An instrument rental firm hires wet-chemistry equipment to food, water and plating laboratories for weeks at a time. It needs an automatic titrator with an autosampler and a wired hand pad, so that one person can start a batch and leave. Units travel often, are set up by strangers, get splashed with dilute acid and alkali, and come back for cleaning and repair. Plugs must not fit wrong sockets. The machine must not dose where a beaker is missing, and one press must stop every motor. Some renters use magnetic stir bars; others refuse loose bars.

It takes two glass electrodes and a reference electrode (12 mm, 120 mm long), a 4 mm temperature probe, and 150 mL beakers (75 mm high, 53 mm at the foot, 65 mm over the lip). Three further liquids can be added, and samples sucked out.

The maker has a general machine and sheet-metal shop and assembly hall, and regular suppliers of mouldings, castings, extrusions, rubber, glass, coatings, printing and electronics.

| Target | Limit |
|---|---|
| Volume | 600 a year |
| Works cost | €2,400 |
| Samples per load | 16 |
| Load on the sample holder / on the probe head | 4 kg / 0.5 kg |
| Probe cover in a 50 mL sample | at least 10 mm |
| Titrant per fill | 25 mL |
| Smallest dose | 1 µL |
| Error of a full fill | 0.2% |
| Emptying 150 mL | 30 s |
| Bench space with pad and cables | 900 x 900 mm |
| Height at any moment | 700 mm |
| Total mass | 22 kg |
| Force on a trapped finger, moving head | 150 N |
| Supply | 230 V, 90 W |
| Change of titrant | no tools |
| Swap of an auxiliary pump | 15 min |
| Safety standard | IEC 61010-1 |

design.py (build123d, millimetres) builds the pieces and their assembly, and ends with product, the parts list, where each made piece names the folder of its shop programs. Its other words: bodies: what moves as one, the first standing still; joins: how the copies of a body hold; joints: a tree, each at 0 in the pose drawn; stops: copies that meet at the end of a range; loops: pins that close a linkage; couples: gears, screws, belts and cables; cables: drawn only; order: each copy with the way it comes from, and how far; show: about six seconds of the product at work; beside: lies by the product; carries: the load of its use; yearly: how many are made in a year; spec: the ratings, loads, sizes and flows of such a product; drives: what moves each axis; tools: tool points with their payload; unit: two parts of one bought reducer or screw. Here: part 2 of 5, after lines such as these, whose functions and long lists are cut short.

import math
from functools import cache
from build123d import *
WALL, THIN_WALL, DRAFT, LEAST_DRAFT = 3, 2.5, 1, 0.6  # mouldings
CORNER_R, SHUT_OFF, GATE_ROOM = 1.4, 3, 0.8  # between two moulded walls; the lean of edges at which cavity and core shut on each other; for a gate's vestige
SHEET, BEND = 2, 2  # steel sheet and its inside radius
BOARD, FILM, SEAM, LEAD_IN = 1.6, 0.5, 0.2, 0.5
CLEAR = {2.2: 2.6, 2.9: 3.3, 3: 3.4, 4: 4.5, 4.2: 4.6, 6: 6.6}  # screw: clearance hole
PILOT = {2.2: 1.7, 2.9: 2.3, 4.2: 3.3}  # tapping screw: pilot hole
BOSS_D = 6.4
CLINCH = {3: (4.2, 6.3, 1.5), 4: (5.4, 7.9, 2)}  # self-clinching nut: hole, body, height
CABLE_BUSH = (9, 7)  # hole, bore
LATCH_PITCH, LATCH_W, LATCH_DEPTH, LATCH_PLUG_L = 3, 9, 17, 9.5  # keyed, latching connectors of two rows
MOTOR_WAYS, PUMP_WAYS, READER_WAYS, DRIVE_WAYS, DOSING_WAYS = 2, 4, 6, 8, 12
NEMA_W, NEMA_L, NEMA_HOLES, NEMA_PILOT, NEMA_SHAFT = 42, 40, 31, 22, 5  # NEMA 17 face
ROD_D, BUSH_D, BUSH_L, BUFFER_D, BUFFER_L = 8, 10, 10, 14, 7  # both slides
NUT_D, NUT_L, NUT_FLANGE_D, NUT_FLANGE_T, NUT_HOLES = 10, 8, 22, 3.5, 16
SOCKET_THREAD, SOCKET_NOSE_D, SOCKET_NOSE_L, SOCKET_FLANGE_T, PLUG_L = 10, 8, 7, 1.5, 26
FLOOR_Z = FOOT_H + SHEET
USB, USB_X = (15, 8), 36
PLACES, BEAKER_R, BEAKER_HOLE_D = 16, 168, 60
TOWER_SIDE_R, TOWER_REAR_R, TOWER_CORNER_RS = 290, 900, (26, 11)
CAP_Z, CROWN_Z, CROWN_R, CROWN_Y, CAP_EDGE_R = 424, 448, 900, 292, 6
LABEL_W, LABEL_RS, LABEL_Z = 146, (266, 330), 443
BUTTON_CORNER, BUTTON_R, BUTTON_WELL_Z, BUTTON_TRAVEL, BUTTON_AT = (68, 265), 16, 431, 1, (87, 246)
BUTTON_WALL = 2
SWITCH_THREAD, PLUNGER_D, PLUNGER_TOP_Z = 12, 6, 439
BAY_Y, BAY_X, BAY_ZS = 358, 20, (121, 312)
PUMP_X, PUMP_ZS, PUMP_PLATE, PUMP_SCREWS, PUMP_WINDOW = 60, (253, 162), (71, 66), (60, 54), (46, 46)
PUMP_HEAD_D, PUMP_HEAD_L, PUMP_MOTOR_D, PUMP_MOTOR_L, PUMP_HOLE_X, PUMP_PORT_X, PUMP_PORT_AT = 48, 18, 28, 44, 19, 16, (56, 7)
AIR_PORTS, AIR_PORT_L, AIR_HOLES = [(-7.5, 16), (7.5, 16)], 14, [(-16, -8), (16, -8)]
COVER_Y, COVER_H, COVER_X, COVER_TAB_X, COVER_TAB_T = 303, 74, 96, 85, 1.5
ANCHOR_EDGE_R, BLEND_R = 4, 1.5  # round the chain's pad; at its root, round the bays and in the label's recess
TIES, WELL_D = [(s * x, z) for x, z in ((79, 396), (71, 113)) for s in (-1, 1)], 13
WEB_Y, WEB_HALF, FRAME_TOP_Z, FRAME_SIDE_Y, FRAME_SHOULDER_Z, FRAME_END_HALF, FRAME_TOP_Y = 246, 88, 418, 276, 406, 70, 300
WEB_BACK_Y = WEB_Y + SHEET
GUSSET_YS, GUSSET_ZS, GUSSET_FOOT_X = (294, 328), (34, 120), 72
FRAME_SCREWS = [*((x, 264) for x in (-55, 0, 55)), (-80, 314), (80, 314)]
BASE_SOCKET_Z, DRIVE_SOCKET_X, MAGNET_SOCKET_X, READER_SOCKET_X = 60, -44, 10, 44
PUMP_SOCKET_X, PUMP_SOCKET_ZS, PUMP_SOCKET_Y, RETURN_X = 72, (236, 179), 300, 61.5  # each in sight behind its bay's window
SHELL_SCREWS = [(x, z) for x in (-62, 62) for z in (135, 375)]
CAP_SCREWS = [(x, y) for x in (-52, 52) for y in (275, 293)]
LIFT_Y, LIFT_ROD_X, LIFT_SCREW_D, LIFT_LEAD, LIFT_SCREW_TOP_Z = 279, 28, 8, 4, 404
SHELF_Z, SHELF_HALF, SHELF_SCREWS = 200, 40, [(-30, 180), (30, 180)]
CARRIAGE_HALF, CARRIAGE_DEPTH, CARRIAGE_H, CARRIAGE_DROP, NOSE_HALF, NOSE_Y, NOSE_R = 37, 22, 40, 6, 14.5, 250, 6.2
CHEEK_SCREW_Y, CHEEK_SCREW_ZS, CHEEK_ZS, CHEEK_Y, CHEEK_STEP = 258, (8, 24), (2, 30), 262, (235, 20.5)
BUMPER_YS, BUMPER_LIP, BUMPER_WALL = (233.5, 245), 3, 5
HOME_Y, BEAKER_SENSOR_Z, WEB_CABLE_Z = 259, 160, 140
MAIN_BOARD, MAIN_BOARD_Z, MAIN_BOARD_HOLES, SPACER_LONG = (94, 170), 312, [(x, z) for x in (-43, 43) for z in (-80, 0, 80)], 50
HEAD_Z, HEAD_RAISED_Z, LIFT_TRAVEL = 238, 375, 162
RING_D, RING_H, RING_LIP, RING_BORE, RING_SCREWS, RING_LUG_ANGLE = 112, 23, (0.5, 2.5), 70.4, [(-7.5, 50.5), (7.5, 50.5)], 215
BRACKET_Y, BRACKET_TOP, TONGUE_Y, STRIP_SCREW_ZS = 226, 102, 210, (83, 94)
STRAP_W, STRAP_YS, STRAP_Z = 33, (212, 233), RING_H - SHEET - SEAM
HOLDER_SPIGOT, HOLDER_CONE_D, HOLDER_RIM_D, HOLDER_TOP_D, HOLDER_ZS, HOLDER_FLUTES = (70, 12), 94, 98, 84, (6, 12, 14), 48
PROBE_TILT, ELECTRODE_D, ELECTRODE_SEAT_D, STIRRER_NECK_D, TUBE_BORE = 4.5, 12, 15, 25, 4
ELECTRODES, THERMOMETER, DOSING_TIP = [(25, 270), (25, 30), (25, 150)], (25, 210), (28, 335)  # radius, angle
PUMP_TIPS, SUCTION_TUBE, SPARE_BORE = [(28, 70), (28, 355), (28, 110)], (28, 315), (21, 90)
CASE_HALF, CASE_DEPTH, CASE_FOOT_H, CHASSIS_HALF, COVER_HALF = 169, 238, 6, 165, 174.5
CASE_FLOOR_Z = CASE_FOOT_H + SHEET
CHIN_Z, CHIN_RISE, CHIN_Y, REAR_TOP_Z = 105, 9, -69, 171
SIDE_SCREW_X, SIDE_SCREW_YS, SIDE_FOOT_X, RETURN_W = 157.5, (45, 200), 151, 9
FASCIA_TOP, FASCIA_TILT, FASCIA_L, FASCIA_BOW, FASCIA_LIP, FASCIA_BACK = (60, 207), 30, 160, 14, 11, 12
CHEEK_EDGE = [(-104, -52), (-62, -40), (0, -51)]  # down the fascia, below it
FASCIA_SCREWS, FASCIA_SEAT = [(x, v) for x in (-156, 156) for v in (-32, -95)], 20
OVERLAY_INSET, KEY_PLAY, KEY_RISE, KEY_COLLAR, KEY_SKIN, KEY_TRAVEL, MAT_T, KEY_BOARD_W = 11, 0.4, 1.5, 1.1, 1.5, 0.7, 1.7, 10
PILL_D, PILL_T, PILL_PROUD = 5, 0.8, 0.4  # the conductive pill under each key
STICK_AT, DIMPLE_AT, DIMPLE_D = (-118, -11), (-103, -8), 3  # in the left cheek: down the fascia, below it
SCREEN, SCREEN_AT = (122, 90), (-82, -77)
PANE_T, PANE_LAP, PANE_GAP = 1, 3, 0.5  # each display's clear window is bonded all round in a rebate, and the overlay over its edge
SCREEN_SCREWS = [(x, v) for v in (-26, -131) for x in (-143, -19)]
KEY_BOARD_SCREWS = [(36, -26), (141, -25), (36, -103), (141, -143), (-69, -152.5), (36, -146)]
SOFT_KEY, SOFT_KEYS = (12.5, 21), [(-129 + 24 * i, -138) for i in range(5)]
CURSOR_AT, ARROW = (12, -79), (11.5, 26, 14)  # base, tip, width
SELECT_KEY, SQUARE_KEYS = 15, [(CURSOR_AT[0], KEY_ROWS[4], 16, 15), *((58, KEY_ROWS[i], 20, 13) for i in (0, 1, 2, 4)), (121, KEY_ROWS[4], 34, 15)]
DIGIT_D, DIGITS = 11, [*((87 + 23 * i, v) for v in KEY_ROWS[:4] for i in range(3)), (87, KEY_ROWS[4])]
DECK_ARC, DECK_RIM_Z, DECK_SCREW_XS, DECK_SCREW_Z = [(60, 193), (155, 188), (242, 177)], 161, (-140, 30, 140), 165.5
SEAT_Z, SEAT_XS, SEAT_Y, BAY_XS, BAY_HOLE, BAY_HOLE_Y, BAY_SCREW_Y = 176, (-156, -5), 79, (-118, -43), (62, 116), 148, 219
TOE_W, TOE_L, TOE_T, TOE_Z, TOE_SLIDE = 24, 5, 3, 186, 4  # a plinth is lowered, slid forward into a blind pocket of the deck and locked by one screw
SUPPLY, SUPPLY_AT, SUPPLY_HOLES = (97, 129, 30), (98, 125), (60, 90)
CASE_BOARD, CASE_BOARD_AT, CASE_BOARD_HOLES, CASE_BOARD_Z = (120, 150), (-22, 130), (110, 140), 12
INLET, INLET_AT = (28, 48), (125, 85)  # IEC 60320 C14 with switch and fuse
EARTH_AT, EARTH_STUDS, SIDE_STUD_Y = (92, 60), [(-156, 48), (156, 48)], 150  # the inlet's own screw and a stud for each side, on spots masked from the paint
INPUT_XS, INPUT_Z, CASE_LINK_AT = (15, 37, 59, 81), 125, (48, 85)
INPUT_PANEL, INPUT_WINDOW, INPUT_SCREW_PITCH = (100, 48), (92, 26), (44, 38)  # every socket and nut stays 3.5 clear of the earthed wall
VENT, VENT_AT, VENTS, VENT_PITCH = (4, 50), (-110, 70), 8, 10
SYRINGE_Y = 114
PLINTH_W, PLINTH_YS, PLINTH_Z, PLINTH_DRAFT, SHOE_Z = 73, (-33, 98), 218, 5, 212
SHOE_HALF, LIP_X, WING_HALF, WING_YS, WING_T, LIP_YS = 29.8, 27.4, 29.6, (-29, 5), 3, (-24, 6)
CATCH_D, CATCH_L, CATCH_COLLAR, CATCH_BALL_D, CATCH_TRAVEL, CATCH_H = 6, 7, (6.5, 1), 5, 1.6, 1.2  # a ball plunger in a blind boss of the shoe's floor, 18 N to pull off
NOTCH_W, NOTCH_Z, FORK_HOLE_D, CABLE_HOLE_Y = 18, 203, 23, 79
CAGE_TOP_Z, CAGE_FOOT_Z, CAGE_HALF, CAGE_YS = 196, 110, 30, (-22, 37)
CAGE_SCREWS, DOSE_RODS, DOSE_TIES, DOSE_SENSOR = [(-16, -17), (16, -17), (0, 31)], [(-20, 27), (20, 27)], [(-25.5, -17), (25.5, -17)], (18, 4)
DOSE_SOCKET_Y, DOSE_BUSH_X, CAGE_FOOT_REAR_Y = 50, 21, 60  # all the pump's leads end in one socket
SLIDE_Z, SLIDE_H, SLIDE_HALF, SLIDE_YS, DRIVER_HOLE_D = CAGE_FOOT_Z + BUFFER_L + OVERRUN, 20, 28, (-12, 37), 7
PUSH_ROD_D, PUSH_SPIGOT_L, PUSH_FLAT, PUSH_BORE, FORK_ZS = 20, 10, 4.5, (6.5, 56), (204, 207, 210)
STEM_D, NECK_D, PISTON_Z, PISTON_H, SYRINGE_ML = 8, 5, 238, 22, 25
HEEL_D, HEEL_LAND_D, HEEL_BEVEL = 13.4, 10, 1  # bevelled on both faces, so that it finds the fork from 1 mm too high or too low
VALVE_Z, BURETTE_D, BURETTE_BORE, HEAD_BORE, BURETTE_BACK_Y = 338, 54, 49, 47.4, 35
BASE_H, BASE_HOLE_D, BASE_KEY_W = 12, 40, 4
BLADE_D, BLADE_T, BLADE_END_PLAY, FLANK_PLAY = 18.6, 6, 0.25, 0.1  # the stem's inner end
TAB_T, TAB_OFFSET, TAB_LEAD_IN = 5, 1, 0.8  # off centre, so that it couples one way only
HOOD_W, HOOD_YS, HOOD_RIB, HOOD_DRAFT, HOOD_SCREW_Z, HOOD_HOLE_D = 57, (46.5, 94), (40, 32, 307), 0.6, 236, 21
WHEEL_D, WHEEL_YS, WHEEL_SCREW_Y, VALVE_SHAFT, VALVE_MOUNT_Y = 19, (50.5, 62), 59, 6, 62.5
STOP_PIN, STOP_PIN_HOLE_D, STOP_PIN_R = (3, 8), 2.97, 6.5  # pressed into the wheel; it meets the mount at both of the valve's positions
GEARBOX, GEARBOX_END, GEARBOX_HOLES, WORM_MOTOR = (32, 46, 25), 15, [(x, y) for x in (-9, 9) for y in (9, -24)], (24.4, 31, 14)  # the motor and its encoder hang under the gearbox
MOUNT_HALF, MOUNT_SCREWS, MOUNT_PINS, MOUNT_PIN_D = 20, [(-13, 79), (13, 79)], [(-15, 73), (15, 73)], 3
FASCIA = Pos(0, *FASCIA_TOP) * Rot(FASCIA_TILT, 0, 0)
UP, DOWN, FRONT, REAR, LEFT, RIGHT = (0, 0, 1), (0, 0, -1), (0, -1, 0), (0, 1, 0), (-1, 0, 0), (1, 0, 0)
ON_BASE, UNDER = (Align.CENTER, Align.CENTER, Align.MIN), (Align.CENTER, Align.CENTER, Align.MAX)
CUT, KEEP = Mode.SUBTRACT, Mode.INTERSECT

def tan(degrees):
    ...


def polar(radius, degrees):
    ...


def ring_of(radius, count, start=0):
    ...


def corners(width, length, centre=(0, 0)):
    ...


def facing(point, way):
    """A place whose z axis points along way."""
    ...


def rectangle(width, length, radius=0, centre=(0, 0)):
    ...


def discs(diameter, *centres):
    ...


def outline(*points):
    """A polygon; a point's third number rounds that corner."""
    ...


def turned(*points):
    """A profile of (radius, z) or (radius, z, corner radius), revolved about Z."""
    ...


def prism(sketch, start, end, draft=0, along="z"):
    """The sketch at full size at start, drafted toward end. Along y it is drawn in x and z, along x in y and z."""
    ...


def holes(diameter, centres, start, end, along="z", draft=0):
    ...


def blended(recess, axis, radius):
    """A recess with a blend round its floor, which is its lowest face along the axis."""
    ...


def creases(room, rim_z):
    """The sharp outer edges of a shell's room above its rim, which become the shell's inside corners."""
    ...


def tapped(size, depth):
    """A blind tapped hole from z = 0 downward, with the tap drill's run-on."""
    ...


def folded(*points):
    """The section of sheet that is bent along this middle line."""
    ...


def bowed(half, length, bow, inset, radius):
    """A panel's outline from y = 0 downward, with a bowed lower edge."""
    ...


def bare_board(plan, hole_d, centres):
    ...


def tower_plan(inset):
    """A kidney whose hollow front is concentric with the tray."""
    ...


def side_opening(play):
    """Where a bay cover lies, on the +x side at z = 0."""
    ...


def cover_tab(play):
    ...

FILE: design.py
def make_bay_cover():
    screws = [(PUMP_X + PUMP_SCREWS[0] / 2, s * PUMP_SCREWS[1] / 2) for s in (-1, 1)]
    with BuildPart() as cover:
        add(prism(tower_plan(0) - tower_plan(WALL), -COVER_H, COVER_H))
        add(side_opening(0.3), mode=KEEP)
        add(cover_tab(0.3) & prism(tower_plan(1), -COVER_H, COVER_H))
        split(bisect_by=Plane.YZ.offset(COVER_TAB_X + GATE_ROOM))
        split(bisect_by=Plane.XZ.offset(-BAY_Y), keep=Keep.TOP)
        add(holes(CLEAR[2.9], screws, BAY_Y - WALL, BAY_Y, "y"), mode=CUT)
    return cover.part


def bay_plate(motor_hole, screws):
    with BuildPart() as plate:
        extrude(rectangle(*PUMP_PLATE, 3), SHEET)
        add(holes(CLEAR[2.9], corners(*PUMP_SCREWS), 0, SHEET), mode=CUT)
        add(holes(*motor_hole, 0, SHEET), mode=CUT)
        add(holes(CLEAR[3], screws, 0, SHEET), mode=CUT)
    return plate.part


PUMP_HOLES = [(-PUMP_HOLE_X, 0), (PUMP_HOLE_X, 0)]


def make_roller_pump_plate():
    return bay_plate((PUMP_MOTOR_D + 0.5, [(0, 0)]), PUMP_HOLES)


def make_diaphragm_pump_plate():
    return bay_plate((8, AIR_PORTS), AIR_HOLES)


@cache
def cap_body(inset):
    with BuildPart() as body:
        add(prism(tower_plan(inset), CAP_Z - bool(inset), CROWN_Z + 2, 1.5))
        with Locations((0, CROWN_Y, CROWN_Z - CROWN_R)):
            Sphere(CROWN_R - inset, rotation=(90, 0, 0), mode=KEEP)
        fillet(body.faces().filter_by(GeomType.SPHERE).edges(), CAP_EDGE_R - inset)
    return body.part


def button_plan(side, grow):
    x, y = BUTTON_CORNER
    return rectangle(80 + 2 * grow, 80 + 2 * grow, BUTTON_R + grow, (side * (x + 40), y - 40))


def label_plan(grow):
    with BuildSketch() as plan:
        with Locations((0, LABEL_RS[1] - TOWER_REAR_R)):
            Circle(TOWER_REAR_R + grow)
        with Locations((0, LABEL_RS[1])):
            Rectangle(LABEL_W + 2 * grow, LABEL_W * 1.5, mode=KEEP)
        with Locations((0, LABEL_RS[0] - TOWER_REAR_R)):
            Circle(TOWER_REAR_R - grow, mode=CUT)
        fillet(plan.vertices(), 7 + grow)
    return plan.sketch


@cache
def cap_with_label(inset):
    with BuildPart() as body:
        add(cap_body(inset))
        recess = prism(label_plan(inset), CROWN_Z + 1, LABEL_Z - inset, 10)
        add(recess if inset else blended(recess, Axis.Z, BLEND_R), mode=CUT)
        if inset:
            fillet(body.edges(Select.NEW), CORNER_R)
    return body.part


def cap_with_wells(inset):
    with BuildPart() as body:
        add(cap_body(inset) if inset else cap_with_label(0))
        for side in (-1, 1):
            add(blended(prism(button_plan(side, inset), CROWN_Z + 1, BUTTON_WELL_Z - inset, DRAFT), Axis.Z, CORNER_R + inset), mode=CUT)
        if inset:
            fillet(creases(body.part, CAP_Z), CORNER_R)
            add(cap_with_label(inset), mode=KEEP)
    return body.part


BUTTONS = [(s * BUTTON_AT[0], BUTTON_AT[1]) for s in (-1, 1)]


def make_tower_cap():
    with BuildPart() as cap:
        add(cap_with_wells(0))
        add(cap_with_wells(WALL), mode=CUT)
        add(holes(BOSS_D + 0.4, CAP_SCREWS, LABEL_Z - 1, FRAME_TOP_Z, draft=LEAST_DRAFT))
        add(holes(PILOT[2.9], CAP_SCREWS, FRAME_TOP_Z, LABEL_Z - WALL, draft=LEAST_DRAFT), mode=CUT)
        add(holes(SWITCH_THREAD + 0.2, BUTTONS, BUTTON_WELL_Z - WALL, BUTTON_WELL_Z), mode=CUT)
    return cap.part


BUTTON_RIM_Z = BUTTON_WELL_Z + BUTTON_TRAVEL + 0.6


def button_body(inset):
    with BuildPart() as body:
        add(cap_body(inset))
        add(prism(button_plan(1, -0.8 - inset), BUTTON_RIM_Z - bool(inset), CROWN_Z, DRAFT), mode=KEEP)
        if inset:
            fillet([e for e in body.edges(Select.NEW) if e.center().Z > BUTTON_RIM_Z], inset / 2)
    return body.part


def make_right_button():
    with BuildPart() as button:
        add(button_body(0))
        add(button_body(BUTTON_WALL), mode=CUT)
        add(holes(PLUNGER_D + 3.4, [BUTTON_AT], PLUNGER_TOP_Z + 2.5, PLUNGER_TOP_Z - 4, draft=DRAFT))
        add(holes(PLUNGER_D + 0.15, [BUTTON_AT], PLUNGER_TOP_Z - 4, PLUNGER_TOP_Z), mode=CUT)  # bonded on the plunger
    return button.part


def make_left_button():
    with BuildPart() as button:
        add(make_right_button())
        mirror(about=Plane.YZ, mode=Mode.REPLACE)
    return button.part


# ======== Sampler: lift

LIFT_RODS = [(-LIFT_ROD_X, LIFT_Y), (LIFT_ROD_X, LIFT_Y)]
BOARD_POSTS = [(x, MAIN_BOARD_Z + z) for x, z in MAIN_BOARD_HOLES]
CHEEK_X = NOSE_HALF + SHEET / 2
BASE_SOCKETS = [(DRIVE_WAYS, DRIVE_SOCKET_X), (MOTOR_WAYS, MAGNET_SOCKET_X), (READER_WAYS, READER_SOCKET_X)]
BAY_SOCKETS = [(s * PUMP_SOCKET_X, z) for z in PUMP_SOCKET_ZS for s in (1, -1)]


def latch_hole(ways):
    return LATCH_W + LATCH_PITCH * (ways / 2 - 1), LATCH_W


def make_tower_frame():
    mid, foot, top = WEB_Y + SHEET / 2, FLOOR_Z + SHEET / 2, FRAME_TOP_Z - SHEET / 2
    side, low, return_y = WEB_HALF + BEND + SHEET / 2, FLOOR_Z + 10, PUMP_SOCKET_Y - SHEET / 2
    slit_zs = (HEAD_RAISED_Z - LIFT_TRAVEL + CHEEK_ZS[0] - 4, HEAD_RAISED_Z + CHEEK_ZS[1] + 4)
    with BuildPart() as frame:
        add(prism(folded((FRAME_SIDE_Y, foot), (mid, foot), (mid, top), (FRAME_TOP_Y, top)), -FRAME_END_HALF, FRAME_END_HALF, along="x"))
        add(prism(folded((-side, FRAME_SIDE_Y), (-side, mid), (side, mid), (side, FRAME_SIDE_Y)), low, FRAME_SHOULDER_Z))
        gusset = outline((FRAME_SIDE_Y - 1, low), (GUSSET_YS[1], low), (GUSSET_YS[1], GUSSET_ZS[0]), (FRAME_SIDE_Y - 1, GUSSET_ZS[1]))
        for s in (-1, 1):  # each side has a foot of its own, which takes a push at the tower's top
            add(prism(gusset, s * (side - SHEET / 2), s * (side + SHEET / 2), along="x"))
            add(prism(folded((s * GUSSET_FOOT_X, foot), (s * side, foot), (s * side, low + 2)), *GUSSET_YS, along="y"))
            add(prism(folded((s * side, FRAME_SIDE_Y - 1), (s * side, return_y), (s * RETURN_X, return_y)), PUMP_SOCKET_ZS[1] - LATCH_W, PUMP_SOCKET_ZS[0] + LATCH_W))
        with BuildSketch(Plane.XZ.offset(-WEB_Y)):  # the strip between the slits shields the screw
            with Locations(*((x, sum(slit_zs) / 2) for x in (-CHEEK_X, CHEEK_X))):
                SlotOverall(slit_zs[1] - slit_zs[0], 4, rotation=90)
        extrude(amount=-SHEET, mode=CUT)
        add(holes(CLEAR[4], TIES + SHELF_SCREWS, WEB_Y, WEB_BACK_Y, "y"), mode=CUT)
        add(holes(CLEAR[3], [*SHELL_SCREWS, (0, BEAKER_SENSOR_Z)], WEB_Y, WEB_BACK_Y, "y"), mode=CUT)
        add(holes(CLINCH[3][0], BOARD_POSTS, WEB_Y, WEB_BACK_Y, "y"), mode=CUT)
        add(holes(CABLE_BUSH[0], [(0, WEB_CABLE_Z)], WEB_Y, WEB_BACK_Y, "y"), mode=CUT)
        for ways, x in BASE_SOCKETS:  # the drum's leads plug in here
            add(prism(rectangle(*latch_hole(ways), 0, (x, BASE_SOCKET_Z)), WEB_Y, WEB_BACK_Y, along="y"), mode=CUT)
        for centre in BAY_SOCKETS:
            add(prism(rectangle(*latch_hole(PUMP_WAYS), 0, centre), PUMP_SOCKET_Y - SHEET, PUMP_SOCKET_Y, along="y"), mode=CUT)
        add(holes(7, [(CHEEK_SCREW_Y, HEAD_Z + z) for z in CHEEK_SCREW_ZS], -side - SHEET, side + SHEET, "x"), mode=CUT)  # for the driver
        add(holes(CLINCH[4][0], FRAME_SCREWS, FLOOR_Z, FLOOR_Z + SHEET), mode=CUT)
        add(holes(CLEAR[4], LIFT_RODS, FRAME_TOP_Z - SHEET, FRAME_TOP_Z), mode=CUT)
        add(holes(CLEAR[3], [*CAP_SCREWS, (0, HOME_Y)], FRAME_TOP_Z - SHEET, FRAME_TOP_Z), mode=CUT)
    return frame.part


def stepper_holes(centre, start, end):
    """NEMA 17 face."""
    return holes(NEMA_PILOT + 0.3, [centre], start, end) + holes(CLEAR[3], corners(NEMA_HOLES, NEMA_HOLES, centre), start, end)


def make_motor_shelf():
    y, z = WEB_BACK_Y + SHEET / 2, SHELF_Z - SHEET / 2
    with BuildPart() as shelf:
        add(prism(folded((y, SHELF_SCREWS[0][1] - 10), (y, z), (LIFT_Y + NEMA_W / 2 + 2, z)), -SHELF_HALF, SHELF_HALF, along="x"))
        add(stepper_holes((0, LIFT_Y), SHELF_Z - SHEET, SHELF_Z), mode=CUT)
        add(holes(CLEAR[4], LIFT_RODS, SHELF_Z - SHEET, SHELF_Z), mode=CUT)
        add(holes(CLINCH[4][0], SHELF_SCREWS, WEB_BACK_Y, WEB_BACK_Y + SHEET, "y"), mode=CUT)
    return shelf.part


NUT_SCREWS = [(-NUT_HOLES / 2, 0), (NUT_HOLES / 2, 0)]
NUT_THREAD_L, CHEEK_THREAD_L = 6, 8
CARRIAGE_PLAN = [(s * x, y, r) for s in (1, -1) for x, y, r in ((NOSE_HALF, NOSE_Y - LIFT_Y, 1), (NOSE_HALF, -CARRIAGE_DEPTH / 2, NOSE_R), (CARRIAGE_HALF, -CARRIAGE_DEPTH / 2, 2), (CARRIAGE_HALF, CARRIAGE_DEPTH / 2, 2))[::s]]
CARRIAGE_SIDE_HOLES = [((s * NOSE_HALF, CHEEK_SCREW_Y - LIFT_Y, CARRIAGE_DROP + z), (s, 0, 0)) for s in (-1, 1) for z in CHEEK_SCREW_ZS]


def bore_with_lead_ins(diameter, length):
    r = diameter / 2
    return turned((0, 0), (r + LEAD_IN, 0), (r, LEAD_IN), (r, length - LEAD_IN), (r + LEAD_IN, length), (0, length))


def make_carriage():
    with BuildPart() as carriage:
        extrude(outline(*CARRIAGE_PLAN), CARRIAGE_H, dir=UP)
        with GridLocations(LIFT_ROD_X, 0, 3, 1):  # two bushed guides and the nut
            add(bore_with_lead_ins(BUSH_D, CARRIAGE_H), mode=CUT)
        with Locations(*(facing(p, DOWN) for p in NUT_SCREWS)):
            add(tapped(3, NUT_THREAD_L), mode=CUT)
        with Locations(*(facing(*hole) for hole in CARRIAGE_SIDE_HOLES)):
            add(tapped(3, CHEEK_THREAD_L), mode=CUT)
    return carriage.part


def make_sampler_board():
    return bare_board(rectangle(*MAIN_BOARD, 2), 3.2, MAIN_BOARD_HOLES)


# ======== Sampler: head

RING_SCREW_PLACES = [(x, BEAKER_R + y) for x, y in RING_SCREWS]


STRIP_HALF = NOSE_HALF - BEND - SHEET / 2


def make_head_bracket():
    mid, (step_y, step_z) = BRACKET_Y + SHEET / 2, CHEEK_STEP
    with BuildPart() as bracket:
        add(prism(folded((TONGUE_Y, -SHEET / 2), (mid, -SHEET / 2), (mid, BRACKET_TOP)), -STRIP_HALF, STRIP_HALF, along="x"))
        add(prism(folded((-CHEEK_X, CHEEK_Y), (-CHEEK_X, mid), (CHEEK_X, mid), (CHEEK_X, CHEEK_Y)), CHEEK_ZS[0] + 2, step_z))
        for s in (-1, 1):
            add(prism(outline((step_y, step_z), (CHEEK_Y, step_z), (CHEEK_Y, CHEEK_ZS[1]), (step_y + 4, CHEEK_ZS[1])), s * NOSE_HALF, s * (NOSE_HALF + SHEET), along="x"))
        add(holes(CLEAR[3], [(CHEEK_SCREW_Y, z) for z in CHEEK_SCREW_ZS], -2 * CHEEK_X, 2 * CHEEK_X, "x"), mode=CUT)
        add(holes(3, RING_SCREW_PLACES, -SHEET, 0), mode=CUT)  # four turns in stainless strip at 4.4 kN, after the screw
        add(holes(CLEAR[3], [(0, z) for z in STRIP_SCREW_ZS], BRACKET_Y, BRACKET_Y + SHEET, "y"), mode=CUT)
    return bracket.part


def make_arm_bumper():
    """It fills the arm between its cheeks and covers their edges, so that a finger at either end of the slot meets a soft face 33 wide."""
    low, high, half = CHEEK_ZS[0] + 2, CHEEK_ZS[1], NOSE_HALF + SHEET
    side = [(half, low - BUMPER_LIP, 1.5), (half, low, 0), (NOSE_HALF, low, 0), (NOSE_HALF, high, 0), (half, high, 0), (half, high + BUMPER_LIP, 1.5)]
    hollow = rectangle(2 * (NOSE_HALF - BUMPER_WALL), high - low + 2 * (BUMPER_LIP - BUMPER_WALL), 3, (0, (low + high) / 2))
    with BuildPart() as bumper:
        add(prism(outline(*side, *((-x, z, r) for x, z, r in side[::-1])), *BUMPER_YS, along="y"))
        add(prism(hollow, *BUMPER_YS, along="y"), mode=CUT)
    return bumper.part


def strap_plan(grow):
    return rectangle(STRAP_W + 2 * grow, STRAP_YS[1] - STRAP_YS[0] + 2 * grow, 2 + grow, (0, sum(STRAP_YS) / 2 - BEAKER_R))


def make_ring_strap():
    """Ties the ring's top to the bracket's strip, so that a push on the ring doesn't bend the tongue under it."""
    with BuildPart() as strap:
        extrude(strap_plan(0), SHEET, dir=UP)
        add(prism(rectangle(2 * STRIP_HALF + 0.6, SHEET + 0.6, 0, (0, BRACKET_Y + SHEET / 2 - 0.3 - BEAKER_R)), 0, SHEET), mode=CUT)
        add(holes(CLEAR[3], RING_SCREWS, 0, SHEET), mode=CUT)
    return strap.part


def strap_seat(inset):
    return prism(strap_plan(0.4 + inset), RING_H + 1, STRAP_Z - inset, DRAFT)


def ring_channel():
    """The hollow between the ring's inner and outer wall."""
    inner, outer, top = RING_BORE / 2 + THIN_WALL, RING_D / 2 - THIN_WALL, RING_H - THIN_WALL
    return turned((inner, 0), (outer, 0), (outer - 0.4, top, 1), (inner + 0.4, top, 1)) - strap_seat(THIN_WALL)


LUG_R, LUG_D = HOLDER_CONE_D / 2, 5


def make_head_ring():
    r, bore = RING_D / 2, RING_BORE / 2
    with BuildPart() as ring:
        add(turned((bore, 0), (r, 0), (r, RING_LIP[1]), (r - RING_LIP[0], RING_LIP[1]), (r - RING_LIP[0] - 0.3, RING_H, 2), (bore + 0.3, RING_H, 1)))
        add(ring_channel(), mode=CUT)
        add(holes(BOSS_D + 1.6, RING_SCREWS, STRAP_Z - 1, 0, draft=LEAST_DRAFT))
        add(strap_seat(0), mode=CUT)
        add(holes(CLEAR[3] + 0.4, RING_SCREWS, 0, RING_H, draft=LEAST_DRAFT), mode=CUT)
        add(holes(LUG_D - 0.6, [polar(LUG_R, RING_LUG_ANGLE)], RING_H - 1, RING_H + 4, draft=3))  # clocks the holder
    return ring.part


def probe_place(radius, angle):
    """On the holder's top, leaning out so that the tips gather in the beaker."""
    return Rot(0, 0, angle) * Pos(radius, 0, 0) * Rot(0, PROBE_TILT, 0)


HOLDER_BORES = [*((ELECTRODE_D + 0.2, p) for p in ELECTRODES), *((TUBE_BORE + 0.2, p) for p in (THERMOMETER, DOSING_TIP, *PUMP_TIPS, SUCTION_TUBE, SPARE_BORE))]
STIRRER_SEAT_D = STIRRER_NECK_D + 0.2
FLUTE_D, FLUTE_R = 3, HOLDER_RIM_D / 2 + 0.3


def make_electrode_holder():
    (spigot_d, depth), (cone, rim, top) = HOLDER_SPIGOT, HOLDER_ZS
    with BuildPart() as holder:
        add(turned((STIRRER_SEAT_D / 2, -depth), (spigot_d / 2 - 1, -depth), (spigot_d / 2, 1 - depth), (spigot_d / 2, 0), (HOLDER_CONE_D / 2, 0), (HOLDER_CONE_D / 2, cone - 2), (HOLDER_RIM_D / 2, cone),
                   (HOLDER_RIM_D / 2, rim), (HOLDER_TOP_D / 2 + 2, rim), (HOLDER_TOP_D / 2, top), (STIRRER_SEAT_D / 2 + LEAD_IN, top), (STIRRER_SEAT_D / 2, top - LEAD_IN)))
        add(holes(FLUTE_D, ring_of(FLUTE_R, HOLDER_FLUTES), 0, rim), mode=CUT)
        add(holes(LUG_D, [polar(LUG_R, RING_LUG_ANGLE)], 0, top), mode=CUT)
        for diameter, where in HOLDER_BORES:
            with Locations(Pos(0, 0, top) * probe_place(*where)):
                Cylinder(diameter / 2, 6 * top, mode=CUT)
        with Locations(*(Pos(0, 0, top) * probe_place(*where) for where in ELECTRODES)):  # each cap hangs in a cone
            add(turned((0, -ELECTRODE_SEAT_D / 2), (ELECTRODE_SEAT_D / 2 + 2, 2), (0, 2)), mode=CUT)
    return holder.part


# ======== Titrator: case

SIDE_SCREWS = [(s * SIDE_SCREW_X, y) for s in (-1, 1) for y in SIDE_SCREW_YS]
SIDE_STUDS = [(s * SIDE_SCREW_X, SIDE_STUD_Y) for s in (-1, 1)]
SUPPLY_SCREWS, CASE_BOARD_POSTS = corners(*SUPPLY_HOLES, SUPPLY_AT), corners(*CASE_BOARD_HOLES, CASE_BOARD_AT)
INPUT_AT = (sum(INPUT_XS) / len(INPUT_XS), INPUT_Z)
INPUTS, INPUT_SCREWS = [(x, INPUT_Z) for x in INPUT_XS], corners(*INPUT_SCREW_PITCH, INPUT_AT)
DECK_SCREWS = [(x, DECK_SCREW_Z) for x in DECK_SCREW_XS]


def make_chassis():
    front, rear, floor = SHEET + SEAM + SHEET / 2, CASE_DEPTH - SHEET / 2, CASE_FOOT_H + SHEET / 2
    with BuildPart() as chassis:
        add(prism(folded((CHIN_Y, CHIN_Z + (front - CHIN_Y) * tan(CHIN_RISE)), (front, CHIN_Z), (front, floor), (rear, floor), (rear, REAR_TOP_Z)), -CHASSIS_HALF, CHASSIS_HALF, along="x"))
        notch = outline((5, CHIN_Z - 5), (5, CHIN_Z + 10), (15 * tan(CHIN_RISE) - 9, CHIN_Z + 10), (-9, CHIN_Z - 5))
        for side in (-1, 1):  # lets the side's return flange pass
            add(prism(notch, side * (CHASSIS_HALF - RETURN_W + 3), side * CHASSIS_HALF, along="x"), mode=CUT)
        add(holes(CLEAR[3], SIDE_SCREWS + SUPPLY_SCREWS, CASE_FOOT_H, CASE_FLOOR_Z), mode=CUT)
        add(holes(4.2, CASE_BOARD_POSTS, CASE_FOOT_H, CASE_FLOOR_Z), mode=CUT)
        with BuildSketch(Plane.XZ.offset(-CASE_DEPTH)):
            with Locations(INLET_AT):
                Rectangle(*INLET)
            with Locations(INPUT_AT):
                RectangleRounded(*INPUT_WINDOW, 3)
            with Locations(CASE_LINK_AT):
                Circle(SOCKET_THREAD / 2 + 0.15)
            with Locations(*DECK_SCREWS, *INPUT_SCREWS):
                Circle(CLINCH[3][0] / 2)
            with Locations(EARTH_AT, *EARTH_STUDS):
                Circle(4 / 2)
            with Locations(VENT_AT), GridLocations(VENT_PITCH, 0, VENTS, 1):
                SlotOverall(VENT[1], VENT[0], rotation=90)
        extrude(amount=SHEET, mode=CUT)
    return chassis.part


def make_input_panel():
    """It insulates the probes' sockets from each other and from the chassis: their shells belong to the isolated circuit."""
    with BuildPart() as panel:
        extrude(rectangle(*INPUT_PANEL, 3), SHEET)
        add(holes(SOCKET_THREAD + 0.3, [(x - INPUT_AT[0], 0) for x in INPUT_XS], 0, SHEET), mode=CUT)
        add(holes(CLEAR[3], corners(*INPUT_SCREW_PITCH), 0, SHEET), mode=CUT)
    return panel.part


def on_fascia(v, w):
    """y and z of a point of the fascia."""
    point = (FASCIA * Pos(0, v, w)).position
    return point.Y, point.Z


def under_deck(inset):
    """The side view of all that lies under the deck's crown."""
    arc = Edge.make_three_point_arc(*DECK_ARC)
    return discs(2 * (arc.radius - inset), tuple(arc.arc_center)[:2]) & rectangle(2 * CASE_DEPTH, CASE_DEPTH, 0, (CASE_DEPTH / 2, CASE_DEPTH / 2))


def make_right_side():
    mid, fold = CASE_HALF - SHEET / 2, BEND + SHEET
    low, seat = CASE_FLOOR_Z + fold, -FASCIA_SEAT - fold
    flange_vs = (FASCIA_SCREWS[0][1] + 10, FASCIA_SCREWS[1][1] - 10)
    nose = on_fascia(flange_vs[1], seat)
    with BuildPart() as side:
        with BuildSketch(mode=Mode.PRIVATE) as view:
            add(outline((fold, low), (CASE_DEPTH, low), (CASE_DEPTH, 200), (on_fascia(0, seat)[0], 200), on_fascia(0, seat), nose, (nose[0], CHIN_Z + 14), (fold, CHIN_Z + 14)))
            add(under_deck(WALL), mode=KEEP)
            fillet(view.vertices().group_by(Axis.X)[-1].sort_by(Axis.Y)[-1], 2 * CORNER_R)  # clears the deck's inside corner
        add(prism(view.sketch, CASE_HALF - SHEET, CASE_HALF, along="x"))
        add(prism(folded((SIDE_FOOT_X, CASE_FLOOR_Z + SHEET / 2), (mid, CASE_FLOOR_Z + SHEET / 2), (mid, low + 5)), 12, CASE_DEPTH - 10, along="y"))
        add(prism(folded((CASE_HALF - RETURN_W, SHEET / 2), (mid, SHEET / 2), (mid, fold + 5)), low, CHIN_Z + 2))
        add(FASCIA * prism(folded((SIDE_FOOT_X - 1, -FASCIA_SEAT - SHEET / 2), (mid, -FASCIA_SEAT - SHEET / 2), (mid, seat - 3)), *flange_vs, along="y"))
        add(FASCIA * holes(CLEAR[2.9], FASCIA_SCREWS[2:], -FASCIA_SEAT - SHEET, -FASCIA_SEAT), mode=CUT)
        add(holes(CLINCH[3][0], SIDE_SCREWS[2:], CASE_FLOOR_Z, CASE_FLOOR_Z + SHEET), mode=CUT)
        add(holes(4, SIDE_STUDS[1:], CASE_FLOOR_Z, CASE_FLOOR_Z + SHEET), mode=CUT)
    return side.part


def make_left_side():
    with BuildPart() as side:
        add(make_right_side())
        mirror(about=Plane.YZ, mode=Mode.REPLACE)
    return side.part

@cache
def deck_body(inset):
    rear, low = CASE_DEPTH + WALL + 0.4, DECK_RIM_Z - bool(inset)
    seat_w, seat_x = SEAT_XS[1] - SEAT_XS[0], sum(SEAT_XS) / 2
    with BuildPart() as body:
        add(prism(rectangle(2 * (COVER_HALF - inset), 2 * (rear - inset), max(WALL + 1 - inset, 2)), low, DECK_ARC[0][1] + 5, DRAFT))
        add(prism(under_deck(inset), -2 * COVER_HALF, 2 * COVER_HALF, along="x"), mode=KEEP)
        seat = prism(rectangle(seat_w + 2 * inset + 1, CASE_DEPTH + 2 * inset, 2 + inset, (seat_x, SEAT_Y + CASE_DEPTH / 2)), DECK_ARC[0][1] + 2, SEAT_Z - inset, DRAFT)
        add(blended(seat, Axis.Z, CORNER_R + inset), mode=CUT)
        if inset:
            fillet(creases(body.part, DECK_RIM_Z), CORNER_R)
    return body.part


BAY_BOSSES = [(x, BAY_SCREW_Y) for x in BAY_XS]


def plinth_plan(inset, x=0, y=0):
    return rectangle(PLINTH_W - 2 * inset, PLINTH_YS[1] - PLINTH_YS[0] - 2 * inset, 7 - inset, (x, y + sum(PLINTH_YS) / 2))


def ahead_of_deck():
    """The fascia's room. Between the cheeks the deck runs on as a tongue, under the fascia's back wall."""
    room = FASCIA * prism(rectangle(4 * COVER_HALF, 2 * CASE_DEPTH, 0, (0, 4 * SEAM - CASE_DEPTH)), -CASE_DEPTH, CASE_DEPTH)
    return room - prism(rectangle(2 * CASE_HALF, CASE_DEPTH, 0, (0, DECK_ARC[0][0] + CASE_DEPTH / 2)), 0, FASCIA_TOP[1])


def toe_mouth(x):
    return rectangle(TOE_W + 1, TOE_T + 2 * SEAM, 0, (x, TOE_Z + TOE_T / 2))


TOE_POCKET_YS = (SEAT_Y + 1, SYRINGE_Y + PLINTH_YS[0] - TOE_L - 0.6)


def toe_pockets():
    """Blind, so that nothing runs through into the case."""
    return Part([prism(toe_mouth(x), *TOE_POCKET_YS, DRAFT, "y") for x in BAY_XS])


def make_deck():
    with BuildPart() as deck:
        add(deck_body(0))
        add(deck_body(WALL), mode=CUT)
        add(ahead_of_deck(), mode=CUT)
        add(holes(BOSS_D, BAY_BOSSES, SEAT_Z - 1, SEAT_Z - 9, draft=DRAFT))
        add(holes(PILOT[2.9], BAY_BOSSES, SEAT_Z - 9, SEAT_Z), mode=CUT)
        for x in BAY_XS:  # a rim locates the plinth and keeps spills out
            add(prism(plinth_plan(THIN_WALL + 0.3, x, SYRINGE_Y) & plinth_plan(THIN_WALL + 0.3, x, SYRINGE_Y + TOE_SLIDE), SEAT_Z, SEAT_Z + 2, PLINTH_DRAFT))
            add(prism(rectangle(*BAY_HOLE, 3, (x, BAY_HOLE_Y)), SEAT_Z + 2, SEAT_Z - WALL - 1, DRAFT), mode=CUT)
            add(prism(rectangle(TOE_W + 1 + 2 * WALL, 2 * WALL, 1, (x, TOE_POCKET_YS[1])), TOE_Z + TOE_T + 2, TOE_Z - WALL, DRAFT))
        add(toe_pockets(), mode=CUT)
        add(holes(CLEAR[3], DECK_SCREWS, CASE_DEPTH, CASE_DEPTH + 5, "y"), mode=CUT)
    return deck.part


def cursor_keys(grow):
    base, tip, width = ARROW
    with BuildSketch() as keys:
        with Locations(*SOFT_KEYS):
            Ellipse(SOFT_KEY[0] / 2 + grow, SOFT_KEY[1] / 2 + grow)
        arrow = outline((base - grow, -width / 2 - 1.6 * grow, 1 + grow), (tip + 2.3 * grow, 0, 1 + grow), (base - grow, width / 2 + 1.6 * grow, 1 + grow))
        with Locations(CURSOR_AT), PolarLocations(0, 4):
            add(arrow)
        with Locations(CURSOR_AT):
            RectangleRounded(SELECT_KEY + 2 * grow, SELECT_KEY + 2 * grow, 2 + grow)
    return keys.sketch


def number_keys(grow):
    with BuildSketch() as keys:
        for x, v, width, height in SQUARE_KEYS:
            with Locations((x, v)):
                RectangleRounded(width + 2 * grow, height + 2 * grow, 2 + grow)
        with Locations(*DIGITS):
            Circle(DIGIT_D / 2 + grow)
    return keys.sketch


def fascia_openings():
    return cursor_keys(KEY_PLAY) + number_keys(KEY_PLAY) + rectangle(*SCREEN, 1, SCREEN_AT)


def pane_plan(opening, centre, play=0):
    return rectangle(opening[0] + 2 * (PANE_LAP + play), opening[1] + 2 * (PANE_LAP + play), 2 + play, centre)


def fascia_body(inset):
    """Widest at the foot of its cheeks."""
    depth = -CHEEK_EDGE[0][1] + 4
    spread = depth * tan(0.6)
    with BuildPart() as body:
        add(prism(bowed(COVER_HALF - spread, FASCIA_L, FASCIA_BOW, inset - spread, WALL + 2 - inset), -depth, -inset, 0.6))
        fillet(body.edges().group_by(Axis.Z)[-1], CORNER_R if inset else 1.5)
    return body.part


def below_fascia():
    """All that lies under the rim: a shallow lip in front, deep cheeks at the sides."""
    knee, waist, heel = CHEEK_EDGE
    with BuildSketch() as view:
        with BuildLine():
            Polyline(heel, (50, heel[1]), (50, -100), (-250, -100), (-250, -FASCIA_LIP), (6 - FASCIA_L, -FASCIA_LIP), knee)
            ThreePointArc(knee, waist, heel)
        make_face()
    return prism(view.sketch, -250, 250, along="x")


def fascia_back_notch():
    """The back wall ends just over the deck's tongue, holds it down and sheds spills onto it."""
    half, splay = CASE_HALF + 0.3, (100 - FASCIA_BACK) * tan(SHUT_OFF)
    notch = prism(outline((-half - splay, -100), (half + splay, -100), (half, -FASCIA_BACK), (-half, -FASCIA_BACK)), -10, 50, along="y")
    return notch.split(Plane(FASCIA.inverse() * Pos(0, 0, DECK_ARC[0][1] + SEAM)), Keep.BOTTOM)


def stick_opening():
    """USB type A, snap-in."""
    return prism(rectangle(*USB, 0, STICK_AT), 4 - COVER_HALF, -COVER_HALF - 50, along="x")


def cheek_dimple():
    return holes(DIMPLE_D, [DIMPLE_AT], 1.5 - COVER_HALF, -COVER_HALF - 50, "x")


def make_fascia():
    with BuildPart() as fascia:
        add(fascia_body(0))
        add(fascia_body(WALL), mode=CUT)
        add(below_fascia(), mode=CUT)
        add(fascia_back_notch(), mode=CUT)
        for centres, depth in ((FASCIA_SCREWS, FASCIA_SEAT), (SCREEN_SCREWS[:2], KEY_BOARD_W + BOARD), (SCREEN_SCREWS[2:] + KEY_BOARD_SCREWS, KEY_BOARD_W)):
            add(holes(BOSS_D, centres, 1 - WALL, -depth, draft=DRAFT))
            add(holes(PILOT[2.9], centres, -depth, -WALL, draft=LEAST_DRAFT), mode=CUT)
        add(prism(bowed(COVER_HALF, FASCIA_L, FASCIA_BOW, OVERLAY_INSET - 0.3, 1.3), -FILM, 0), mode=CUT)
        add(prism(pane_plan(SCREEN, SCREEN_AT, SEAM), -FILM - PANE_T, 0), mode=CUT)
        add(prism(fascia_openings(), -WALL, 0), mode=CUT)
        add(stick_opening(), mode=CUT)
        add(cheek_dimple(), mode=CUT)
    return fascia.part


def make_overlay():
    with BuildPart() as overlay:
        extrude(bowed(COVER_HALF, FASCIA_L, FASCIA_BOW, OVERLAY_INSET, 1), FILM, dir=UP)
        add(prism(fascia_openings(), 0, FILM), mode=CUT)
    return overlay.part


def make_display_window():
    with BuildPart() as window:
        extrude(pane_plan(SCREEN, SCREEN_AT), PANE_T)
    return window.part


KEY_RECESS = KEY_TRAVEL + PILL_PROUD
CURSOR_PILLS = [*SOFT_KEYS, CURSOR_AT, *((CURSOR_AT[0] + x, CURSOR_AT[1] + v) for x, v in ring_of(ARROW[0] + 4.5, 4))]
NUMBER_PILLS = [*(key[:2] for key in SQUARE_KEYS), *DIGITS]


def key_pills(centres):
    return holes(PILL_D, centres, KEY_TRAVEL, KEY_TRAVEL + PILL_T)


def keymat(web, keys, pills, collar_h, height, bosses):
    """Silicone keys, each on a thin skin that gives under 3 N and lays its pill on the board's two lands. A collar keeps it behind the panel."""
    with BuildPart() as mat:
        extrude(web, MAT_T, dir=UP)
        extrude(keys(KEY_COLLAR), collar_h, dir=UP)
        extrude(keys(0), height, dir=UP)
        fillet(mat.edges().group_by(Axis.Z)[-1], 0.6)
        extrude(keys(KEY_COLLAR + KEY_SKIN), KEY_RECESS, dir=UP, mode=CUT)
        add(key_pills(pills), mode=CUT)
        add(holes(BOSS_D + 0.6, bosses, 0, MAT_T), mode=CUT)
    return mat.part


MAT_EDGE_V, MAT_SPLIT = -123, (43, -109.7)


def make_cursor_keymat():
    x, v = (edge + side * SEAM for edge, side in zip(MAT_SPLIT, (-1, 1)))
    web = outline((-140, MAT_EDGE_V), (-140, -154), (-2, -154), (-2, v), (x, v), (x, -48), (-19.5, -48), (-19.5, MAT_EDGE_V))
    return keymat(web, cursor_keys, CURSOR_PILLS, KEY_BOARD_W - WALL, KEY_BOARD_W + KEY_RISE, SCREEN_SCREWS[2:] + KEY_BOARD_SCREWS)


def make_number_keymat():
    x, v = MAT_SPLIT
    web = outline((-1, -135), (144, -135), (144, -26), (x, -26), (x, v), (-1, v))
    return keymat(web, number_keys, NUMBER_PILLS, KEY_BOARD_W - WALL, KEY_BOARD_W + KEY_RISE / 2, KEY_BOARD_SCREWS)


KEY_BOARD_PLAN = [(-148, -124, 1), (-148, -157, 1), (146, -157, 1), (146, -21, 1), (-11, -21, 1), (-11, -48, 1), (-18, -48, 1), (-18, -124, 1)]


def make_key_board():
    """Its parts face into the case, so it is drawn turned over."""
    return bare_board(outline(*((-x, v, r) for x, v, r in KEY_BOARD_PLAN)), 3.2, [(-x, v) for x, v in SCREEN_SCREWS[2:] + KEY_BOARD_SCREWS])


def make_titrator_board():
    return bare_board(rectangle(*CASE_BOARD, 2), 3.2, corners(*CASE_BOARD_HOLES))


# ======== Titrator: dosing pump

BAY_SCREW = (0, BAY_SCREW_Y - SYRINGE_Y)
LIP_Z = SHOE_Z + WING_T + SEAM


def shoe_plan(half, front=-50):
    """A slot that is open to the front and round about the syringe."""
    return outline((-half, front), (half, front), (half, half, half - 0.01), (-half, half, half - 0.01))


@cache
def plinth_body(inset):
    with BuildPart() as body:
        add(prism(plinth_plan(inset), SEAT_Z - bool(inset), PLINTH_Z - inset, PLINTH_DRAFT))
        add(prism(Pos(0, LIP_X - SHOE_HALF) * shoe_plan(SHOE_HALF + inset), PLINTH_Z, SHOE_Z - inset, DRAFT), mode=CUT)
        add(prism(shoe_plan(NOTCH_W / 2 + inset), SHOE_Z, NOTCH_Z - inset, DRAFT), mode=CUT)
        add(holes(FORK_HOLE_D + 2 * inset, [(0, 0)], SHOE_Z, NOTCH_Z - inset, draft=DRAFT), mode=CUT)
        if inset:
            fillet(creases(body.part, SEAT_Z), CORNER_R)
        else:
            fillet(body.edges().filter_by_position(Axis.Z, NOTCH_Z - 0.1, NOTCH_Z + 0.1).sort_by(Axis.Y)[1:], 1)
    return body.part


GROOVE_FRONT_Y = PLINTH_YS[0] - 2


def groove_mouths():
    flare = (LIP_YS[1] - GROOVE_FRONT_Y) * tan(LEAST_DRAFT)
    inner, outer, low, high = LIP_X - 0.5 - flare, SHOE_HALF + flare, SHOE_Z - 0.1 - flare, LIP_Z + flare
    return Sketch([rectangle(outer - inner, high - low, 0, (s * (inner + outer) / 2, (low + high) / 2)) for s in (-1, 1)])


def wing_grooves():
    """Under the lips, a little wider toward the front. The shoe's floor stays shut, and drains forward onto the deck."""
    return prism(groove_mouths(), GROOVE_FRONT_Y, LIP_YS[1] + SEAM, LEAST_DRAFT, "y")


def make_blank_support():
    with BuildPart() as plinth:
        add(plinth_body(0))
        add(prism(rectangle(16, 18, 4, (0, BAY_SCREW[1] - 3)), SEAT_Z, SEAT_Z + THIN_WALL))
        add(prism(rectangle(TOE_W, TOE_T, 0, (0, TOE_Z + TOE_T / 2)), PLINTH_YS[0] + 2, PLINTH_YS[0] - TOE_L, DRAFT, "y"))
        add(plinth_body(THIN_WALL), mode=CUT)
        for side in (-1, 1):  # the burette's wings slide under these lips
            add(prism(rectangle(SHOE_HALF + 1 - LIP_X, LIP_YS[1] - LIP_YS[0], 0, (side * (LIP_X + SHOE_HALF + 1) / 2, sum(LIP_YS) / 2)), LIP_Z - 1, PLINTH_Z))
        add(wing_grooves(), mode=CUT)
        add(holes(CLEAR[2.9], [BAY_SCREW], SEAT_Z, SEAT_Z + THIN_WALL), mode=CUT)
    return plinth.part


CATCH_Y = BASE_HOLE_D / 2 - math.sqrt(CATCH_H * (CATCH_BALL_D - CATCH_H))  # the ball stands against the rear edge of the hole in the burette's base
CATCH_Z = SHOE_Z + CATCH_H - CATCH_TRAVEL
ROD_HOLE_D = PUSH_ROD_D + 1.5


def make_pump_plinth():
    cage_z = CAGE_TOP_Z + SHEET
    with BuildPart() as plinth:
        add(make_blank_support())
        for centres, roof in ((CAGE_SCREWS[:2], SHOE_Z), (CAGE_SCREWS[2:], PLINTH_Z)):
            add(holes(BOSS_D, centres, roof - 1, cage_z, draft=LEAST_DRAFT))
            add(holes(PILOT[2.9], centres, cage_z, roof - THIN_WALL, draft=LEAST_DRAFT), mode=CUT)
        add(holes(BOSS_D, MOUNT_SCREWS, PLINTH_Z - 1, PLINTH_Z - 9, draft=DRAFT))
        add(holes(PILOT[2.9], MOUNT_SCREWS, PLINTH_Z - 9, PLINTH_Z), mode=CUT)
        add(holes(MOUNT_PIN_D, MOUNT_PINS, PLINTH_Z, PLINTH_Z + SHEET, draft=LEAST_DRAFT))
        add(holes(ROD_HOLE_D, [(0, 0)], cage_z, NOTCH_Z), mode=CUT)
        add(holes(CABLE_BUSH[1], [(0, CABLE_HOLE_Y)], PLINTH_Z - THIN_WALL, PLINTH_Z), mode=CUT)
        add(holes(CATCH_D + 4.5, [(0, CATCH_Y)], SHOE_Z - 1, CATCH_Z - CATCH_L - THIN_WALL, draft=DRAFT))
        add(holes(CATCH_COLLAR[0] + 0.2, [(0, CATCH_Y)], SHOE_Z, CATCH_Z - CATCH_COLLAR[1]), mode=CUT)
        add(holes(CATCH_D - 0.1, [(0, CATCH_Y)], SHOE_Z, CATCH_Z - CATCH_L - 0.5), mode=CUT)
    return plinth.part


def cage_plate(rear):
    with BuildPart() as plate:
        extrude(rectangle(2 * CAGE_HALF, rear - CAGE_YS[0], 4, (0, (CAGE_YS[0] + rear) / 2)), SHEET)
        add(holes(CLEAR[4], DOSE_RODS + DOSE_TIES, 0, SHEET), mode=CUT)
    return plate.part


def make_cage_top():
    with BuildPart() as plate:
        add(cage_plate(CAGE_YS[1]))
        add(holes(ROD_HOLE_D, [(0, 0)], 0, SHEET), mode=CUT)
        add(holes(CLEAR[3], [*CAGE_SCREWS, DOSE_SENSOR], 0, SHEET), mode=CUT)
    return plate.part


def make_cage_foot():
    with BuildPart() as plate:
        add(cage_plate(CAGE_FOOT_REAR_Y))
        add(stepper_holes((0, 0), 0, SHEET), mode=CUT)
        add(prism(rectangle(*latch_hole(DOSING_WAYS), 0, (0, DOSE_SOCKET_Y)), 0, SHEET), mode=CUT)
        add(holes(CABLE_BUSH[0], [(DOSE_BUSH_X, DOSE_SOCKET_Y)], 0, SHEET), mode=CUT)
    return plate.part


SLIDE_PLAN = [(SLIDE_HALF, SLIDE_YS[0], 3), (SLIDE_HALF, SLIDE_YS[1], 3), (-SLIDE_HALF, SLIDE_YS[1], 3), (-SLIDE_HALF, SLIDE_YS[0], 3)]
PUSH_SCREW_Z = SLIDE_H - PUSH_SPIGOT_L / 2


def make_dosing_slide():
    with BuildPart() as slide:
        extrude(outline(*SLIDE_PLAN), SLIDE_H, dir=UP)
        with Locations((0, 0), *DOSE_RODS):
            add(bore_with_lead_ins(BUSH_D, SLIDE_H), mode=CUT)
        with Locations(*(facing(p, DOWN) for p in NUT_SCREWS)):
            add(tapped(3, NUT_THREAD_L), mode=CUT)
        add(holes(3, [(0, PUSH_SCREW_Z)], SLIDE_YS[0], 0, "y"), mode=CUT)
        add(holes(DRIVER_HOLE_D, CAGE_SCREWS[2:], 0, SLIDE_H), mode=CUT)  # the way to the cage's rear screw
    return slide.part


PUSH_SPIGOT_D, PUSH_Z = NUT_D - 0.04, SLIDE_Z + SLIDE_H - PUSH_SPIGOT_L
FORK_PLAY = 1  # to each side, so that the fork never holds the syringe sideways
FORK_SLOTS = (NECK_D + 2 * FORK_PLAY, HEEL_D + 2 * FORK_PLAY)
PUSH_ROD_TIP = [(PUSH_ROD_D / 2 - LEAD_IN, FORK_ZS[2]), (PUSH_ROD_D / 2, FORK_ZS[2] - 3 * LEAD_IN)]


def make_push_rod():
    """Of one diameter up to its fork, which stays above the wiper."""
    shoulder, (floor, roof, top) = SLIDE_Z + SLIDE_H, FORK_ZS
    bore, depth = PUSH_BORE[0] / 2, PUSH_Z + PUSH_BORE[1]
    with BuildPart() as rod:
        add(turned((bore, PUSH_Z), (PUSH_SPIGOT_D / 2 - LEAD_IN, PUSH_Z), (PUSH_SPIGOT_D / 2, PUSH_Z + LEAD_IN), (PUSH_SPIGOT_D / 2, shoulder), (PUSH_ROD_D / 2, shoulder), *PUSH_ROD_TIP[::-1],
                   (0, top), (0, depth + bore / tan(59)), (bore, depth)))
        add(prism(rectangle(FORK_SLOTS[0], 2 * PUSH_ROD_D), floor, top), mode=CUT)
        add(prism(rectangle(FORK_SLOTS[1], 2 * PUSH_ROD_D), floor, roof), mode=CUT)
        add(prism(rectangle(PUSH_SPIGOT_D, 2, 0, (0, -PUSH_FLAT - 1)), PUSH_Z, shoulder - 1), mode=CUT)  # the set screw on this flat lines the fork up with the shoe
    return rod.part


HOOD_SCREW_Y = HOOD_YS[1] - (HOOD_SCREW_Z - PLINTH_Z) * tan(HOOD_DRAFT)
MOUNT_REAR_Y = HOOD_SCREW_Y - THIN_WALL - 0.3
VALVE_MOTOR_SCREWS = [(x, VALVE_Z + y) for x, y in GEARBOX_HOLES]


def stop_window():
    """Round the motor's shaft, with a quadrant whose two edges stop the wheel's pin."""
    pin, reach = STOP_PIN[0] / 2, STOP_PIN_R + STOP_PIN[0] / 2 + 0.5
    with BuildSketch() as window, Locations((0, VALVE_Z)):
        Circle(reach)
        with Locations((pin - reach, pin - reach)):
            Rectangle(2 * reach, 2 * reach, mode=KEEP)
        Circle(VALVE_SHAFT / 2 + 0.5)
    return window.sketch


def make_valve_mount():
    front, rear, foot = VALVE_MOUNT_Y + SHEET / 2, MOUNT_REAR_Y - SHEET / 2, PLINTH_Z + SHEET / 2
    with BuildPart() as mount:
        add(prism(folded((front, VALVE_Z + 13), (front, foot), (rear, foot), (rear, HOOD_SCREW_Z + 6)), -MOUNT_HALF, MOUNT_HALF, along="x"))
        add(prism(stop_window(), VALVE_MOUNT_Y, VALVE_MOUNT_Y + SHEET, along="y"), mode=CUT)
        add(holes(CLEAR[3], VALVE_MOTOR_SCREWS, VALVE_MOUNT_Y, VALVE_MOUNT_Y + SHEET, "y"), mode=CUT)
        add(holes(CLINCH[3][0], [(0, HOOD_SCREW_Z)], MOUNT_REAR_Y - SHEET, MOUNT_REAR_Y, "y"), mode=CUT)
        add(holes(CLEAR[2.9], MOUNT_SCREWS, PLINTH_Z, PLINTH_Z + SHEET), mode=CUT)
        add(holes(MOUNT_PIN_D + 0.15, MOUNT_PINS, PLINTH_Z, PLINTH_Z + SHEET), mode=CUT)
        add(holes(CABLE_BUSH[0], [(0, CABLE_HOLE_Y)], PLINTH_Z, PLINTH_Z + SHEET), mode=CUT)
    return mount.part


WHEEL_L, WHEEL_SLOT = WHEEL_YS[1] - WHEEL_YS[0], (TAB_T + FLANK_PLAY, 6)


def make_valve_wheel():
    half, floor = WHEEL_SLOT[0] / 2, WHEEL_L - WHEEL_SLOT[1]
    slot = [(TAB_OFFSET + s * y, z) for s in (1, -1) for y, z in ((half, floor), (half, WHEEL_L - TAB_LEAD_IN), (half + TAB_LEAD_IN, WHEEL_L))[::s]]
    with BuildPart() as wheel:
        Cylinder(WHEEL_D / 2, WHEEL_L, align=ON_BASE)
        chamfer(wheel.edges().filter_by(GeomType.CIRCLE), LEAD_IN)
        Hole(VALVE_SHAFT / 2)
        add(prism(outline(*slot), -WHEEL_D, WHEEL_D, along="x"), mode=CUT)
        add(holes(STOP_PIN_HOLE_D, [(0, -STOP_PIN_R)], 0, WHEEL_L), mode=CUT)
        add(holes(3, [(0, WHEEL_YS[1] - WHEEL_SCREW_Y)], 0, WHEEL_D, "y"), mode=CUT)
    return wheel.part


@cache
def hood_body(inset):
    half, low = HOOD_W / 2 - inset, PLINTH_Z - bool(inset)
    crown, top = half - (VALVE_Z - low) * tan(HOOD_DRAFT), VALVE_Z + HOOD_W
    lean = (top - low) * tan(HOOD_DRAFT)
    front, rear = HOOD_YS[0] + inset, HOOD_YS[1] - inset
    with BuildPart() as body:
        with BuildSketch(Plane.XZ):
            with BuildLine():
                sides = Polyline((-crown, VALVE_Z), (-half, low), (half, low), (crown, VALVE_Z))
                TangentArc((crown, VALVE_Z), (-crown, VALVE_Z), tangent=sides % 1)
            make_face()
        extrude(amount=-2 * rear)
        add(prism(outline((front, low), (rear, low), (rear - lean, top), (front + lean, top)), -HOOD_W, HOOD_W, along="x"), mode=KEEP)
        fillet([e for e in body.faces().sort_by(Axis.Y)[-1].edges() if e.center().Z > low + 1], WALL + 1 - inset)
        width, y, z = HOOD_RIB
        rib = prism(rectangle(width - 2 * inset, 24, max(4 - inset, THIN_WALL), (0, y + 12 + inset)), low, z - inset, HOOD_DRAFT)
        if inset:
            fillet([e for e in body.faces().sort_by(Axis.Y)[0].edges() if e.center().Z > low + 1], CORNER_R)
        add(blended(rib, -Axis.Z, CORNER_R) if inset else rib)
        if not inset:
            fillet([e for e in body.edges(Select.NEW) if e.center().Z > low + 1], CORNER_R)
    return body.part


def make_pump_hood():
    with BuildPart() as hood:
        add(hood_body(0))
        add(hood_body(THIN_WALL), mode=CUT)
        add(holes(HOOD_HOLE_D, [(0, VALVE_Z)], HOOD_YS[0], VALVE_MOUNT_Y, "y"), mode=CUT)
        add(holes(CLEAR[3], [(0, HOOD_SCREW_Z)], VALVE_MOUNT_Y, HOOD_YS[1], "y"), mode=CUT)
    return hood.part


# ======== Titrator: burette


def burette_bore():
    """The upright core, which ends inside the valve's room."""
    return holes(BURETTE_BORE, [(0, 0)], SHOE_Z, VALVE_Z, draft=LEAST_DRAFT)
